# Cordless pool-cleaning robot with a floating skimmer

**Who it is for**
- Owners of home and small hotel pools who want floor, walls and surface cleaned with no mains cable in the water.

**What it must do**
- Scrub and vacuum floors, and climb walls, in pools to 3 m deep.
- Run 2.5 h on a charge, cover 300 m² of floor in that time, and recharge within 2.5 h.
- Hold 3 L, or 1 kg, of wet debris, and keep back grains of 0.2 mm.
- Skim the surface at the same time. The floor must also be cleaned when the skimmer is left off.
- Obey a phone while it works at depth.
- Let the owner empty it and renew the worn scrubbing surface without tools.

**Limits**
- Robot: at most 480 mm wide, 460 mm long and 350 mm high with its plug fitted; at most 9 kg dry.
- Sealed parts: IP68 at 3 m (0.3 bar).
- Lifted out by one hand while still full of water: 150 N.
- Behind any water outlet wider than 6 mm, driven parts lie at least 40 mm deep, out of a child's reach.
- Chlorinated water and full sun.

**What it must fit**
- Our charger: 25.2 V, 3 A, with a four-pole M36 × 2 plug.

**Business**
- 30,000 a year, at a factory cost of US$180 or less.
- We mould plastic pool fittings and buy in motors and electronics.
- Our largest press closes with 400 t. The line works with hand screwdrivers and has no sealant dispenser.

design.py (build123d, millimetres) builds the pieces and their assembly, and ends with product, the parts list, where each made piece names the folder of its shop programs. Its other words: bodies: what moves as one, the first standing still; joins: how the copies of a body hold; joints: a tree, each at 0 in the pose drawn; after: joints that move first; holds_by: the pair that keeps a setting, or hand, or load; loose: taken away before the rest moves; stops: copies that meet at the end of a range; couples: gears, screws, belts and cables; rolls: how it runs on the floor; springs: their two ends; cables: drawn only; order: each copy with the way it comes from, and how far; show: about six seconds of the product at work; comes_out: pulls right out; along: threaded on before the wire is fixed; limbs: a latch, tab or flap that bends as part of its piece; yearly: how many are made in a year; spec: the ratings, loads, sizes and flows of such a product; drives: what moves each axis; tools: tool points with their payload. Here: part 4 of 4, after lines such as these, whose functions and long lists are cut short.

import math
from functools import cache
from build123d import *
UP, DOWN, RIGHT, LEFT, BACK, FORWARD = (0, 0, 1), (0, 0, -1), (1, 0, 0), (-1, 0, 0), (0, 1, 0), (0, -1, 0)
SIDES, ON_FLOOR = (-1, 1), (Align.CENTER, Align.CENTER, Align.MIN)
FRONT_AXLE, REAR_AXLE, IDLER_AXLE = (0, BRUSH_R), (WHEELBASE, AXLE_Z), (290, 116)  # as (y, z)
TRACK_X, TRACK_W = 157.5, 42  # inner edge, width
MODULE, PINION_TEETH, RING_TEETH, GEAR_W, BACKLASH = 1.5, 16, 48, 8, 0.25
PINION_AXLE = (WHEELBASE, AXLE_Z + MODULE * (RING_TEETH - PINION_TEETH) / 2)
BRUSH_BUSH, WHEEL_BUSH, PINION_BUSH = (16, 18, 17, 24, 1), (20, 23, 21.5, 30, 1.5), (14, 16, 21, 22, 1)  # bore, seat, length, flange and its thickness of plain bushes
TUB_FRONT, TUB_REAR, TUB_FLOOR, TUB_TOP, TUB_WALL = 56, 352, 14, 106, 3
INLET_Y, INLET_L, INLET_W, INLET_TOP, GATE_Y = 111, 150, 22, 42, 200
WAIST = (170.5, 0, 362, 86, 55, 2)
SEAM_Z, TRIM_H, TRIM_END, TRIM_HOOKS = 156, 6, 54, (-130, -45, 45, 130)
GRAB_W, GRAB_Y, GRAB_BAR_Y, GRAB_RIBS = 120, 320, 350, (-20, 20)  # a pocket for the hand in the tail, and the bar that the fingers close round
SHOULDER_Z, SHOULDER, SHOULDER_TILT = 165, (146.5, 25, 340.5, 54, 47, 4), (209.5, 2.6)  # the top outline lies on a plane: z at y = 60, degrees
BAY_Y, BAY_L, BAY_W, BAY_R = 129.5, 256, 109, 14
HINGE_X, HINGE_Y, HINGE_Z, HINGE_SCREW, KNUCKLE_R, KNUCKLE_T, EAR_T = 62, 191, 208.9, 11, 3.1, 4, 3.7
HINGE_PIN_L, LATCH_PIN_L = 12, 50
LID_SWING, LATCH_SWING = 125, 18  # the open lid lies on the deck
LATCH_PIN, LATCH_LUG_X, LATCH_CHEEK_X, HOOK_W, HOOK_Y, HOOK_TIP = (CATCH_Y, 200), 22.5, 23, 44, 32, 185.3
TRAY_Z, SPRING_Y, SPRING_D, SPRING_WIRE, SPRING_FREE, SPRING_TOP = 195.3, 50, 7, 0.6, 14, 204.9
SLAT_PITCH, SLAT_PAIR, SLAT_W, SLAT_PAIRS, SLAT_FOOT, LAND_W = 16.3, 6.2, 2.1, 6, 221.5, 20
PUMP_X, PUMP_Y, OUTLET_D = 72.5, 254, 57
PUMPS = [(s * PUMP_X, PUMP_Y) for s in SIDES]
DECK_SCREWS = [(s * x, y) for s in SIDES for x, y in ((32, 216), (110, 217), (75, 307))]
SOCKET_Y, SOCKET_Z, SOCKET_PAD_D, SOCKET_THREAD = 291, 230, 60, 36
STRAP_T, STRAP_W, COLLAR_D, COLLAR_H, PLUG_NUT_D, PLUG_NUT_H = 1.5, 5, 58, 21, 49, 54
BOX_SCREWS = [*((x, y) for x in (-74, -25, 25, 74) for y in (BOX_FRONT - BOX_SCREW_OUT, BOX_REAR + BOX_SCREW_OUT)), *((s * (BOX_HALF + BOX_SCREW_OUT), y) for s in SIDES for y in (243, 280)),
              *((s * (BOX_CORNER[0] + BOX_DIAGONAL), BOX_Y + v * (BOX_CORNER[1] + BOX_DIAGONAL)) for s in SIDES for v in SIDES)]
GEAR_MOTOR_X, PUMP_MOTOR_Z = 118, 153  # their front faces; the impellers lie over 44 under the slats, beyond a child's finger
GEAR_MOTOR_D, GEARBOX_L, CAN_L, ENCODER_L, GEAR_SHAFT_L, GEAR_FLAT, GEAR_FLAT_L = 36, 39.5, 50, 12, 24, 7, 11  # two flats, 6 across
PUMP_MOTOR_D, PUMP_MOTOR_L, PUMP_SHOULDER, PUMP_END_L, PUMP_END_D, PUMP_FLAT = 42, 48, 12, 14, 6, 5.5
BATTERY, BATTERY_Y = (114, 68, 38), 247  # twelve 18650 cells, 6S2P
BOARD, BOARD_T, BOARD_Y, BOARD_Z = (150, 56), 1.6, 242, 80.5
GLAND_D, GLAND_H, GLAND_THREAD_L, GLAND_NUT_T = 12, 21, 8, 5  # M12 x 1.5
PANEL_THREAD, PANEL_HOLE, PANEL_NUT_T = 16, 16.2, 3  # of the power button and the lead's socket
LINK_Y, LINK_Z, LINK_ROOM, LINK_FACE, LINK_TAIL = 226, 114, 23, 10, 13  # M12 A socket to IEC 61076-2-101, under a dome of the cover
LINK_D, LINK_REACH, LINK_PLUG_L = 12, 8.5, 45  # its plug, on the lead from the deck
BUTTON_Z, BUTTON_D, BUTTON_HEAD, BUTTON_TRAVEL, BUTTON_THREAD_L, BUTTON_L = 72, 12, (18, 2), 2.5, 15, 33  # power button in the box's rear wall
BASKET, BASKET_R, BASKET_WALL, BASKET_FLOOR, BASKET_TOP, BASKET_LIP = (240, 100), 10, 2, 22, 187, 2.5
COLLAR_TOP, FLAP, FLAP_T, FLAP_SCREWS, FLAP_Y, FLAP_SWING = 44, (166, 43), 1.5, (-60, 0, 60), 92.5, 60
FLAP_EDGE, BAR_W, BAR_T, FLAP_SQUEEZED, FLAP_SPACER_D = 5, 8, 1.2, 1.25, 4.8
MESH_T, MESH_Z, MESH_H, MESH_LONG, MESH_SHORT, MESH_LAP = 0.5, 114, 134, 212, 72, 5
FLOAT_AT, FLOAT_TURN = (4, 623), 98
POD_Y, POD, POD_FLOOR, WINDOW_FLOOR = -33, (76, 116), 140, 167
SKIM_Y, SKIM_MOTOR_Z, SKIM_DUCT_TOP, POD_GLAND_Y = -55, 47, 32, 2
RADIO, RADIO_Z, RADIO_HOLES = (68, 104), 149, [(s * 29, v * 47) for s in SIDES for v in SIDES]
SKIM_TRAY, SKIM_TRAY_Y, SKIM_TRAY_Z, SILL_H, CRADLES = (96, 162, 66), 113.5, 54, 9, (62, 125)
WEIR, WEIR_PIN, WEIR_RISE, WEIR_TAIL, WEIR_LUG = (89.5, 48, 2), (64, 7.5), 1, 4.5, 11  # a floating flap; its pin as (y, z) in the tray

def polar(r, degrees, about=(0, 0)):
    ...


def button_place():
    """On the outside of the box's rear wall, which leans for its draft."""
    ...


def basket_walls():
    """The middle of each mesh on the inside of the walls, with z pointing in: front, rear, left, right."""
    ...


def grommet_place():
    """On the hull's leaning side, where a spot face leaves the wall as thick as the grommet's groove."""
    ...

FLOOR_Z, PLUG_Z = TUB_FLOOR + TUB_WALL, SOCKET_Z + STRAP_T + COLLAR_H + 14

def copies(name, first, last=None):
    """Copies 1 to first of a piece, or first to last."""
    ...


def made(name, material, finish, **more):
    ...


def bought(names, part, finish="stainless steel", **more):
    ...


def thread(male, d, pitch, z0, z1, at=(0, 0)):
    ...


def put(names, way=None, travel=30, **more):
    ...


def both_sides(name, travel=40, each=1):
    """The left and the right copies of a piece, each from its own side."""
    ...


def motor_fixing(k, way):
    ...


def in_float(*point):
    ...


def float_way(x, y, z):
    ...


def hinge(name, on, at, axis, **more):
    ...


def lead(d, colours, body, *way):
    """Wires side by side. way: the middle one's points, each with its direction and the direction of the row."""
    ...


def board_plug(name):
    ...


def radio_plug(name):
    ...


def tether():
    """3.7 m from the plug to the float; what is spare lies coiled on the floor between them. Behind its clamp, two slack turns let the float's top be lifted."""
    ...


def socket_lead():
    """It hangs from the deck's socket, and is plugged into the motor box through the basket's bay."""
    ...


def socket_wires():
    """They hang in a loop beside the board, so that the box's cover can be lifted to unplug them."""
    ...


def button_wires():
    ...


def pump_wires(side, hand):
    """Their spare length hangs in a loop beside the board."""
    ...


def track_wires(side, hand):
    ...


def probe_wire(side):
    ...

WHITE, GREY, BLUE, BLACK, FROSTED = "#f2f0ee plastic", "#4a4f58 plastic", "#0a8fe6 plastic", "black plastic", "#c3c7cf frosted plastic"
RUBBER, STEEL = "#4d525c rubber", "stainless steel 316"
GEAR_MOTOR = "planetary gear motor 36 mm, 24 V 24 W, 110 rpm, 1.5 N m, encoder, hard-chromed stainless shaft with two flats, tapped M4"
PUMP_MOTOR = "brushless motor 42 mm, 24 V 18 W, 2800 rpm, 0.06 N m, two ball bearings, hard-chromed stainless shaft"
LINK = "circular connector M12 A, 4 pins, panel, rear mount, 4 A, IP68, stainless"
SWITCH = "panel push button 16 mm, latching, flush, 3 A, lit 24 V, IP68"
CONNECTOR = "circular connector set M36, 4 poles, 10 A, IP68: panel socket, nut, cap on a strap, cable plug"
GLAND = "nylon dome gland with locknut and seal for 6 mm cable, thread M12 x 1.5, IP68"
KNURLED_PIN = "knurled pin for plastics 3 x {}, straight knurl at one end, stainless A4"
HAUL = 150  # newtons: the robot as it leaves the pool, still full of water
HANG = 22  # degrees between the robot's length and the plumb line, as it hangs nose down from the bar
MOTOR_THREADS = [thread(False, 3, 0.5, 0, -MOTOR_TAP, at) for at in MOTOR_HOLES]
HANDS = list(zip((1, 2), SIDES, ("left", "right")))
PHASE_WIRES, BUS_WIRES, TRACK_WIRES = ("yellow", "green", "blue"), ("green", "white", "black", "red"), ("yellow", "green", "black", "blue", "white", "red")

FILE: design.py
BUTTON_WIRES, GEAR_RATIO = ("red", "orange", "blue", "black"), RING_TEETH / PINION_TEETH

product = {
    "name": "Robotic pool cleaner with skimmer float",
    "yearly": 30000,
    "pieces": {
        **made("Chassis", "ABS", GREY), **made("Hull", "ASA", WHITE), **made("Trim", "ASA", BLUE), **made("Shell", "ASA", WHITE), **made("Deck", "ASA", WHITE),
        **made("Duct", "ABS", BLUE), **made("Foam block", "foam", "white foam"), **made("Top foam", "foam", "white foam"), **made("Side foam", "foam", "white foam"),  # all foam but the battery's pad is closed-cell polyethylene
        **made("Ballast bar", STEEL, "stainless steel"), **made("Drain flap", "rubber EPDM", "black rubber"),
        **made("Lid", "PC", FROSTED), **made("Bezel", "PC", BLUE), **made("Latch", "acetal (POM)", BLUE), **made("Hinge block", "acetal (POM)", WHITE),
        **made("Latch spring", STEEL, "stainless steel"),
        **made("Track", "rubber EPDM", RUBBER), **made("Drive wheel", "acetal (POM)", GREY), **made("Front wheel", "acetal (POM)", GREY), **made("Idler", "acetal (POM)", GREY),
        **made("Pinion", "PBT-GF30", WHITE), **made("Left cover", "ASA", WHITE), **made("Right cover", "ASA", WHITE),
        **made("Brush sleeve", "rubber EPDM", RUBBER), **made("Brush tube", "PVC", GREY), **made("Brush plug", "PVC", BLUE),
        **made("Brush axle", STEEL, "stainless steel"), **made("Centre stay", STEEL, "stainless steel"),
        **made("Motor box", "PC-ABS", BLACK), **made("Box cover", "PC-ABS", BLACK), **made("Battery carrier", "PC-ABS V0", BLACK), **made("Battery pad", "foam", "black foam"),
        **made("Impeller", "PP-GF30", BLUE), **made("Main board", "FR4", "green"), **made("Radio board", "FR4", "blue"),
        **made("Basket", "PP", BLUE), **made("Basket cover", "PP", BLUE), **made("Basket handle", "PP", WHITE), **made("Long mesh", "fabric", "white fabric"), **made("Short mesh", "fabric", "white fabric"),  # the meshes are woven polypropylene
        **made("Floor mesh", "fabric", "white fabric"), **made("Inlet flap", "silicone", "white rubber"), **made("Flap bar", STEEL, "stainless steel"),
        **made("Float hull", "ASA", GREY), **made("Float top", "ASA", WHITE), **made("Float window", "PC", "#dfe3ec frosted plastic"), **made("Window gasket", "rubber EPDM", "black rubber"),
        **made("Float foam", "foam", "black foam"), **made("Skimmer tray", "PP", GREY), **made("Tray mesh", "fabric", "black fabric"),
        **made("Weir", "ASA", GREY), **made("Weir foam", "foam", "black foam"), **made("Tether clamp", "PBT-GF30", WHITE),
        **bought("Hull screw, Shell screw, Deck screw, Cover screw, Box screw, Foot screw, Carrier screw, Float screw, Clamp screw", "TAPPING 3.5x13", material=STEEL),
        **bought("Hinge screw, Stay screw, Flap screw, Window screw, Radio screw, Board screw", "TAPPING 2.9x9.5", material=STEEL),
        **bought("Wheel screw", "TAPPING 4.8x38", material=STEEL),
        **bought("Motor screw, Impeller screw, Water probe", "ISO7045 M3x10", material=STEEL),  # machine screws come with a dry nylon patch, which spares the plastics; M3 is tightened to 0.25 N m
        **bought("Pinion screw, Ballast screw, Axle screw", "ISO7045 M4x12", material=STEEL), **bought("Probe nut", "ISO4032 M3", material=STEEL),
        **bought("Sealing washer, Probe washer", "bonded seal M3, 3.6 x 7.5 x 1, stainless A4 with an EPDM lip", material=STEEL, grams=0.2),
        **bought("Grommet", "rubber grommet for a 12 mm hole, 12 x 8, 2 mm panel", "black rubber", material="rubber", grams=0.95, flexible=True),
        **bought("Axle washer", "large or penny washer M4, 16 x 1.2, stainless A4", material=STEEL, grams=1.8),
        **bought("Latch pin", KNURLED_PIN.format(LATCH_PIN_L), material=STEEL, grams=2.8), **bought("Hinge pin, Weir pin", KNURLED_PIN.format(HINGE_PIN_L), material=STEEL, grams=0.7),
        **bought("Lock washer", "spring lock washer M4, DIN 127 B, 4.1 x 7.6 x 0.9", material=STEEL, grams=0.2),
        **bought("Wheel disc", "large or penny washer M5, 25 x 1.5, stainless A4", material=STEEL, grams=5.6),
        **{f"{name} bush": {"bought": "flanged plain bush {} x {} x {}, flange {}, plastic".format(*sizes), "material": "filled pa6 with solid lubricant", "finish": "dark grey plastic", "grams": grams}
           for name, sizes, grams in (("Brush", BRUSH_BUSH, 1.6), ("Wheel", WHEEL_BUSH, 3.8), ("Pinion", PINION_BUSH, 1.7))},
        **bought("Gear motor", GEAR_MOTOR, "zinc steel", material="steel and zinc", grams=390, threads=MOTOR_THREADS),
        **bought("Gear shaft", GEAR_MOTOR, material=STEEL, grams=13, threads=[thread(False, 4, 0.7, GEAR_SHAFT_L, GEAR_SHAFT_L - 10)]),
        **bought("Pump motor", PUMP_MOTOR, "black paint", material="steel and aluminium", grams=280, threads=MOTOR_THREADS),
        **bought("Pump shaft", PUMP_MOTOR, material=STEEL, grams=13, threads=[thread(False, 3, 0.5, PUMP_SHOULDER + PUMP_END_L, PUMP_SHOULDER + PUMP_END_L - 9)]),
        **bought("Lip seal", "rotary shaft seal 8 x 16 x 7, type AS, two lips packed with grease, FKM, stainless spring", "black rubber", material="rubber FKM", grams=2.3),
        **bought("Box seal", "O-ring 226 x 3, EPDM 60 Shore", "black rubber", material="rubber EPDM", grams=6),
        **bought("Battery", "lithium-ion pack 6S2P 18650, 22.2 V 7 Ah, with protection board and thermistor", "blue plastic", material="cells in shrink sleeve", grams=625),
        **bought("Desiccant", "silica gel bag 10 g", "white paper", material="silica gel", grams=11),
        **bought("Gland", GLAND, "light grey plastic", material="PA6", grams=4, threads=[thread(True, GLAND_D, 1.5, 0, -GLAND_THREAD_L)]),
        **bought("Gland nut", GLAND, "light grey plastic", material="PA6", grams=1, threads=[thread(False, GLAND_D, 1.5, 0, GLAND_NUT_T)]),
        **bought("Lead socket", LINK, material=STEEL, grams=20, threads=[thread(True, PANEL_THREAD, 1.5, 0, LINK_FACE), thread(False, LINK_D, 1, 1, LINK_FACE)]),
        **bought("Lead nut", LINK, material=STEEL, grams=2.8, threads=[thread(False, PANEL_THREAD, 1.5, 0, PANEL_NUT_T)]),
        **bought("Lead plug", "circular cable plug M12 A, 4 pins, straight, 4 A, IP68, moulded on its lead", BLACK, material="TPU with a stainless ring", grams=14, threads=[thread(True, LINK_D, 1, 0, LINK_REACH)]),
        **bought("Switch", SWITCH, material=STEEL, grams=13.7, threads=[thread(True, PANEL_THREAD, 1, 0, -BUTTON_THREAD_L)]), **bought("Power button", SWITCH, material=STEEL, grams=2.3),
        **bought("Switch nut", SWITCH, "nickel", material="nickel brass", grams=2.4, threads=[thread(False, PANEL_THREAD, 1, 0, PANEL_NUT_T)]),
        **bought("Socket", CONNECTOR, GREY, material="PA6-GF30", grams=48, threads=[thread(True, SOCKET_THREAD, 2, STRAP_T, PLUG_Z - SOCKET_Z)]),
        **bought("Socket nut", CONNECTOR, WHITE, material="PA6", grams=26, threads=[thread(False, SOCKET_THREAD, 2, 0, COLLAR_H)]),
        **bought("Plug", CONNECTOR, GREY, material="PA6-GF30", grams=28), **bought("Socket cap", CONNECTOR, GREY, material="PA6", grams=24),
        **bought("Plug nut", CONNECTOR, GREY, material="PA6", grams=42, threads=[thread(False, SOCKET_THREAD, 2, 0, 17.5)]),
    },
    "bodies": {
        "frame": ["Chassis-1"],
        **{f"{hand} wheel": [f"Drive wheel-{k}", f"Wheel bush-{k}"] for k, _, hand in HANDS},
        **{f"{hand} pinion": [f"{name}-{k}" for name in ("Pinion", "Gear shaft", "Lock washer", "Pinion screw")] for k, _, hand in HANDS},
        **{f"{hand} idler": [f"Idler-{k}"] for k, _, hand in HANDS},
        **{f"{hand} brush": [f"Front wheel-{k}", f"Brush sleeve-{k}", f"Brush tube-{k}", *copies("Brush plug", 2 * k - 1, 2 * k)] for k, _, hand in HANDS},
        **{body: [f"{name}-{k}" for name in ("Pump shaft", "Impeller", "Impeller screw")] for k, body in enumerate(("left pump", "right pump", "skimmer"), 1)},
        "lid": ["Lid-1", "Bezel-1", "Latch spring-1"],
        "latch": ["Latch-1", "Latch pin-1"],
        "button": ["Power button-1"],
        "weir": ["Weir-1", "Weir foam-1", *copies("Weir pin", 2)],
        "basket": ["Basket-1", "Basket cover-1", "Basket handle-1", *copies("Long mesh", 2), *copies("Short mesh", 2), "Floor mesh-1", "Inlet flap-1", "Flap bar-1", *copies("Flap screw", 3)],
        "float": ["Float hull-1", "Float top-1", "Float window-1", "Window gasket-1", "Radio board-1", "Pump motor-3", "Lip seal-5", "Gland-1", "Gland nut-1", *copies("Float screw", 4), *copies("Float foam", 4),
                  *copies("Window screw", 6), *copies("Radio screw", 4), *copies("Sealing washer", 17, 20), *copies("Motor screw", 17, 20), "Skimmer tray-1", "Tray mesh-1",
                  *copies("Ballast bar", 3, 4), *copies("Ballast screw", 5, 8), "Grommet-1", "Tether clamp-1", *copies("Clamp screw", 2)],
    },
    "joins": [  # foam, pad, gasket and desiccant are stuck on with adhesive tape
        *([f"{name}-{k}", other, how] for k in (1, 2) for name, other, how in (
            ("Brush bush", "Chassis-1", "press"), ("Pinion bush", "Chassis-1", "press"), ("Pinion bush", "Motor box-1", "press"), ("Wheel bush", f"Drive wheel-{k}", "press"), ("Drain flap", "Chassis-1", "snap"),
            ("Foam block", "Hull-1", "glue"), ("Top foam", "Shell-1", "glue"), ("Side foam", "Shell-1", "glue"), ("Hinge pin", f"Hinge block-{k}", "press"), ("Long mesh", "Basket-1", "weld"), ("Short mesh", "Basket-1", "weld"),
            ("Brush sleeve", f"Brush tube-{k}", "snap"), ("Weir pin", "Weir-1", "press"))),
        *([f"Brush plug-{k}", f"Brush tube-{(k + 1) // 2}", "glue"] for k in range(1, 5)),  # PVC solvent cement
        *([seal, seat, "press"] for seal, seat in zip(copies("Lip seal", 5), ["Motor box-1"] * 2 + ["Box cover-1"] * 2 + ["Float top-1"])),
        *([block, "Float hull-1", "glue"] for block in copies("Float foam", 4)),
        ["Bezel-1", "Lid-1", "weld"], ["Latch pin-1", "Latch-1", "press"], ["Desiccant-1", "Motor box-1", "glue"], ["Battery pad-1", "Battery carrier-1", "glue"],
        ["Basket cover-1", "Basket-1", "snap"], ["Basket handle-1", "Basket cover-1", "snap"], ["Window gasket-1", "Float top-1", "glue"],
        ["Tray mesh-1", "Skimmer tray-1", "weld"], ["Skimmer tray-1", "Float hull-1", "snap"], ["Grommet-1", "Float hull-1", "snap"], ["Floor mesh-1", "Basket-1", "weld"], ["Weir foam-1", "Weir-1", "glue"],
    ],
    "joints": [
        *(hinge(f"{hand} {name}", "frame", (s * TRACK_X, *at), RIGHT) for _, s, hand in HANDS for name, at in (("wheel", REAR_AXLE), ("pinion", PINION_AXLE), ("idler", IDLER_AXLE), ("brush", FRONT_AXLE))),
        *(hinge(f"{hand} pump", "frame", (s * PUMP_X, PUMP_Y, PUMP_MOTOR_Z), UP) for _, s, hand in HANDS),
        hinge("lid", "frame", (0, HINGE_Y, HINGE_Z), LEFT, range=[0, LID_SWING], after={"latch": LATCH_SWING}, holds_by="hand"),
        hinge("latch", "lid", (0, *LATCH_PIN), LEFT, range=[0, LATCH_SWING]),
        {"name": "basket", "type": "slide", "on": "frame", "moves": "basket", "at": [0, BAY_Y, BASKET_TOP], "axis": list(UP), "range": [0, 200], "comes_out": True, "holds_by": "hand", "after": {"latch": LATCH_SWING, "lid": LID_SWING}},
        {"name": "float", "type": "slide", "on": "frame", "moves": "float", "at": [*FLOAT_AT, 0], "axis": list(UP), "range": [0, 100], "loose": True},  # it floats free on its tether
        hinge("skimmer", "float", in_float(0, SKIM_Y, SKIM_MOTOR_Z), DOWN),
        hinge("weir", "float", in_float(0, SKIM_TRAY_Y + WEIR_PIN[0], SKIM_TRAY_Z + WEIR_PIN[1]), float_way(*LEFT), range=[0, 90], holds_by="load"),
        {"name": "button", "type": "slide", "on": "frame", "moves": "button", "at": list(button_place().position), "axis": list(-button_place().z_axis.direction), "range": [0, BUTTON_TRAVEL]},
    ],
    "stops": [{"joint": "lid", "at": 0, "between": ["Lid-1", "Shell-1"]}, {"joint": "lid", "at": LID_SWING, "between": ["Lid-1", "Deck-1"]},
              *({"joint": "latch", "at": at, "between": ["Latch-1", "Bezel-1"]} for at in (0, LATCH_SWING)), {"joint": "basket", "at": 0, "between": ["Basket-1", "Chassis-1"]},
              {"joint": "weir", "at": 0, "between": ["Weir foam-1", "Skimmer tray-1"]}, {"joint": "weir", "at": 90, "between": ["Weir-1", "Skimmer tray-1"]}],
    "couples": [couple for k, _, hand in HANDS for couple in (
        {"follows": f"{hand} pinion", "drive": f"{hand} wheel", "ratio": GEAR_RATIO, "between": [f"Pinion-{k}", f"Drive wheel-{k}"]},
        {"follows": f"{hand} brush", "drive": f"{hand} wheel", "between": [f"Front wheel-{k}", f"Drive wheel-{k}"], "belt": f"Track-{k}"},
        {"follows": f"{hand} idler", "drive": f"{hand} wheel", "between": [f"Idler-{k}", f"Drive wheel-{k}"], "belt": f"Track-{k}"})],
    "rolls": {"along": list(FORWARD), "wheels": [[f"{hand} brush", f"Brush sleeve-{k}"] for k, _, hand in HANDS], "driven_by": "left brush"},  # it runs on its tracks, and the brush rolls with them
    "springs": [{"copy": "Latch spring-1", "from": ["lid", [0, SPRING_Y, TRAY_Z]], "to": ["latch", [0, SPRING_Y, SPRING_TOP]]}],
    "limbs": [{"name": "inlet flap", "of": "Inlet flap-1", "box": [[-FLAP[0], BAR_W / 2 + 1.5, -1], [FLAP[0], FLAP[1], 3]], "at": [0, FLAP_Y + BAR_W / 2 + 1.5, COLLAR_TOP + FLAP_T], "axis": list(RIGHT), "range": [0, FLAP_SWING]}],
    "drives": [
        *({"joint": f"{hand} wheel", "by": [f"Gear motor-{k}", f"Gear shaft-{k}"], "rated": 4, "peak": 7, "speed": 200} for k, _, hand in HANDS),  # speeds at 22.2 V
        *({"joint": joint, "by": [f"Pump motor-{k}", f"Pump shaft-{k}"], "rated": 0.06, "peak": 0.12, "speed": 6 * rpm} for k, joint, rpm in ((1, "left pump", 2550), (2, "right pump", 2550), (3, "skimmer", 500))),
    ],
    "tools": [{"on": "Basket-1", "at": [0, BAY_Y, MESH_Z], "payload_kg": 1}],
    # Rails
    #   22.2 V: battery, 7.5 A fuse F1 and the main switch Q1, whose gate the latching power button closes; 2 A as a mean, 6 A at most. Switched off, nothing draws on the battery.
    #   Charge, 25.2 V and 3 A, from the deck's socket: 4 A fuse F2 and two switches back to back, Q2 and Q3, which the controller closes once it reads the charger and a cool battery.
    #   22.2 V to the float, 0.2 A: 1.1 A resettable fuse F3, switch Q4 and a diode. It is on only in water, and goes off within a millisecond if the socket's voltage sags.
    #   3.3 V: a step-down converter on each board, 0.1 A in the robot and 0.35 A at most in the float. The robot's is fed by the switched rail or by the charger.
    # Loads and inputs
    #   Track motors, 0.2 A running, 1 A rated and limited to 1.8 A: a DRV8871 each, six-wire leads that also carry the Hall encoders to the STM32's timers. No brakes.
    #   Pump motors, 0.65 A running and 1 A rated: a sensorless DRV10983 each, three-wire leads. Skimmer motor, 0.1 A: a DRV10983 on the radio board. Each is set up over I2C.
    #   Battery thermistor: third wire of the battery's lead. Water probes: two wires, pulsed through a capacitor, so that no direct current eats them. Gyroscope: on the main board.
    #   Power button, in the tail: a four-wire lead for its contact and its lamp, which shows state and charge. Pressed in, it starts the robot; let out, it cuts all five drives.
    #   Remote and app reach the ESP32 in the float, which talks RS-485 down the tether; an SM712 TVS array guards the pair at each board's plug. Pause, or dry probes, switch all drivers off.
    "cables": [  # the wires end in JST plugs and ring terminals, which are not drawn
        tether(), socket_lead(), *socket_wires(), *button_wires(), *(probe_wire(s) for s in SIDES),
        *(wire for _, s, hand in HANDS for wire in track_wires(s, hand) + pump_wires(s, hand)),
        *lead(2.1, ("red", "white", "black"), "frame", ((BATTERY[0] / 2, BATTERY_Y, 55), RIGHT, BACK), ((102, BATTERY_Y - 8, 72), UP, BACK), ((88, board_plug("battery")[1], BOARD_Z + 6), LEFT, BACK), (board_plug("battery"), (-1, 0, -0.5), BACK)),
        *lead(1.3, BUS_WIRES, "float", ((0, POD_GLAND_Y, POD_FLOOR + 4), UP, BACK), ((0, POD_GLAND_Y, RADIO_Z + 6), UP, BACK), ((-10, POD_GLAND_Y - 2, RADIO_Z + 17), LEFT, BACK), (radio_plug("tether"), DOWN, BACK)),
        *lead(1.6, PHASE_WIRES, "float", ((0, SKIM_Y, SKIM_MOTOR_Z + PUMP_MOTOR_L + 1.5), UP, BACK), ((0, SKIM_Y, RADIO_Z + 10), UP, BACK), ((-10, SKIM_Y, RADIO_Z + 21), LEFT, BACK), (radio_plug("skimmer"), DOWN, BACK)),
    ],
    "order": [
        put("Chassis-1"), *both_sides("Drain flap", 70), *both_sides("Brush bush"),
        put(copies("Ballast bar", 2), UP, 100), put(copies("Ballast screw", 4), DOWN),
        put("Centre stay-1", DOWN, 60), put(copies("Stay screw", 2), DOWN),
        *(step for k, s, hand in HANDS for step in (
            {"group": f"{hand} brush", "steps": [put(f"Brush tube-{k}"), put(f"Brush plug-{2 * k - 1}", (-s, 0, 0)), put(f"Brush plug-{2 * k}", (s, 0, 0)), put(f"Brush sleeve-{k}", in_place="wound")]},
            put(f"@{hand} brush", FORWARD, 110))),
        *both_sides("Front wheel", 85), put("Brush axle-1", RIGHT, 380), *both_sides("Axle washer"), *both_sides("Axle screw", 45),
        {"group": "motor unit", "steps": [
            put("Motor box-1"),
            *(step for k, s, _ in HANDS for step in (put([f"Gear motor-{k}", f"Gear shaft-{k}"], path=[[-s * (GEAR_SHAFT_L + 1), 0, 0], [0, 0, 50]]), put(f"Lip seal-{k}", (s, 0, 0)), *motor_fixing(k, (s, 0, 0)))),
            put(["Switch-1", "Power button-1"], BACK, 55), put("Switch nut-1", path=[[0, -30, 0], [0, 0, 50]]), put("Battery-1", UP, 70), put("Desiccant-1", UP, 70),
            {"group": "carrier", "steps": [put("Battery carrier-1"), put("Battery pad-1", DOWN, 10)]}, put("@carrier", UP), put(copies("Carrier screw", 4), UP, 40),
            put("Main board-1", UP), put(copies("Board screw", 4), UP), put("Box seal-1", in_place="wound"),  # the round O-ring is laid in its groove
            {"group": "box cover", "steps": [
                put("Box cover-1"),
                *(step for k in (1, 2) for step in (put([f"Pump motor-{k}", f"Pump shaft-{k}"], DOWN, 110), put(f"Lip seal-{k + 2}", UP), *motor_fixing(k + 2, UP))),
                put(copies("Probe washer", 2), UP), put(copies("Water probe", 2), UP), put(copies("Probe nut", 2), DOWN), put("Lead socket-1", DOWN, 40), put("Lead nut-1", UP)]},
            put("@box cover", UP), put(copies("Box screw", len(BOX_SCREWS)), UP), put(copies("Impeller", 2), UP), put(copies("Impeller screw", 2), UP)]},  # each unit is then tried for leaks in a pressure bell
        put("@motor unit", UP, 120), *both_sides("Pinion bush"), put(copies("Foot screw", 4), DOWN),
        *both_sides("Pinion", 80), *both_sides("Lock washer", 60), *both_sides("Pinion screw", 70),
        *(step for k, s, hand in HANDS for step in ({"group": f"{hand} wheel", "steps": [put(f"Drive wheel-{k}"), put(f"Wheel bush-{k}", (s, 0, 0), 40)]}, put(f"@{hand} wheel", (s, 0, 0), 55))),
        *both_sides("Wheel disc"), *both_sides("Wheel screw", 55), *both_sides("Idler", 55), put(copies("Track", 2), in_place="wound"),  # stretched over the wheels
        put("Left cover-1", LEFT, 50), put("Right cover-1", RIGHT, 50), *both_sides("Cover screw", 60, 4),
        put("Hull-1", UP, 110), put(copies("Hull screw", 4), UP, 70), put(copies("Foam block", 2), UP, 70), put("Trim-1", UP),
        {"group": "upper shell", "steps": [
            put("Shell-1"), put(copies("Duct", 2), UP, 40), put("Deck-1", UP, 40), put(copies("Deck screw", len(DECK_SCREWS)), DOWN, 60), put(copies("Top foam", 2), DOWN, 60), put(copies("Side foam", 2), DOWN, 60),
            put("Socket-1", DOWN, 120), put("Socket cap-1", UP, 45), put("Socket nut-1", UP, 36)]},
        put("@upper shell", UP, 100), put(copies("Shell screw", 4), UP, 60), put("Lead plug-1", path=[[0, 0, 12], [0, BAY_Y - LINK_Y, 0], [0, 0, 110]]),
        {"group": "basket", "steps": [
            put("Basket-1"), *(put(name, path=[[round(v * 3, 3) for v in wall.z_dir], [0, 0, 150]]) for name, wall in zip(copies("Long mesh", 2) + copies("Short mesh", 2), basket_walls())),
            put("Floor mesh-1", UP, 170), put("Inlet flap-1", UP, 150), put("Flap bar-1", UP, 150), put(copies("Flap screw", 3), UP, 160),
            {"group": "basket cover", "steps": [put("Basket cover-1"), put("Basket handle-1", UP)]}, put("@basket cover", UP)]},
        put("@basket", UP, 200),

        {"group": "lid", "steps": [
            {"group": "latch", "steps": [put("Bezel-1"), put("Latch spring-1", UP), put("Latch-1", path=[[0, 0, 3], [0, -3, 0], [0, 0, 30]]), put("Latch pin-1", RIGHT, 85)]},
            put("Lid-1"), put("@latch", UP, 40), put(copies("Hinge block", 2), DOWN), *both_sides("Hinge pin", 14)]},
        put("@lid", UP, 120), put(copies("Hinge screw", 4), UP),
        put(["Plug-1", "Plug nut-1"], UP, 40),
        {"group": "float", "steps": [
            put("Float hull-1"), put("Grommet-1", float_way(*grommet_place().z_axis.direction), 15), put(copies("Ballast bar", 3, 4), UP, 150), put(copies("Ballast screw", 5, 8), DOWN), put(copies("Float foam", 4), UP, 150),
            put("Tether clamp-1", UP, 130), put(copies("Clamp screw", 2), UP, 130),
            {"group": "float top", "steps": [
                put("Float top-1"), put(["Pump motor-3", "Pump shaft-3"], UP, 180), put("Lip seal-5", DOWN), *motor_fixing(5, DOWN), put("Impeller-3", DOWN), put("Impeller screw-3", DOWN),
                put("Gland-1", DOWN), put("Gland nut-1", UP, 60), put("Radio board-1", UP, 50), put(copies("Radio screw", 4), UP, 50),
                put("Window gasket-1", UP), put("Float window-1", UP), put(copies("Window screw", 6), DOWN, 50)]},
            put("@float top", UP, 150), put(copies("Float screw", 4), DOWN, 170),
            {"group": "tray", "steps": [
                put("Skimmer tray-1"), put("Tray mesh-1", UP, 70), {"group": "weir", "steps": [put("Weir-1"), put("Weir foam-1", DOWN, 10)]}, put("@weir", UP, 70),
                *(put(f"Weir pin-{k}", float_way(s, 0, 0), 15) for k, s, _ in HANDS)]},
            put("@tray", float_way(0, 1, 0), 190)]},
        put("@float", float_way(0, 1, 0), 50),
    ],
    "show": [
        {"move": {"button": BUTTON_TRAVEL}, "seconds": 0.2},
        {"move": {"left wheel": 360, "right wheel": 360, "left pump": 2160, "right pump": 2160, "skimmer": 1080, "inlet flap": FLAP_SWING, "weir": 45}, "seconds": 2.2, "steady": True},
        {"move": {"left wheel": 225, "right wheel": 225, "left pump": 2880, "right pump": 2880, "skimmer": 1440}, "seconds": 0.8, "steady": True},
        {"move": {"latch": LATCH_SWING, "inlet flap": 0, "weir": 90, "button": 0}, "seconds": 0.4}, {"move": {"lid": LID_SWING}, "seconds": 1.2}, {"move": {"basket": 190}, "seconds": 1.4},
    ],
    "spec": {
        "grams": 10000,
        "volts": 22.2, "watts": 46, "ip": 68, "run_hours": 2.5,
        "loads": [{"on": "Basket handle-1", "newtons": 25, "way": list(UP)}, {"in": "Motor box-1", "bar": 0.3},
                  {"on": "Shell-1", "newtons": HAUL, "way": list(UP), "at": [0, (GRAB_BAR_Y + WAIST[2]) / 2, SEAM_Z]}, {"on": "Tether clamp-1", "newtons": HAUL, "way": float_way(*LEFT)},
                  {"on": "Shell-1", "newtons": HAUL, "way": [0, *(round(v, 4) for v in polar(1, HANG))], "at": [GRAB_RIBS[1], GRAB_BAR_Y, SHOULDER_Z]}],
        "flows": [{"of": "pool water", "bar": 0.02, "in": [0, INLET_Y, TUB_FLOOR + 2], "out": [0, BAY_Y, MESH_Z], "open": {"inlet flap": FLAP_SWING}, "shut": {"inlet flap": 0}, "bore": 15},
                  *({"of": "pool water", "bar": 0.02, "in": [x, BAY_Y + BASKET[1] / 2 + 8, MESH_Z + 20], "out": [x - math.copysign(7.3, x), y, SLAT_FOOT + 3], "bore": 5} for x, y in PUMPS)],
    },
}
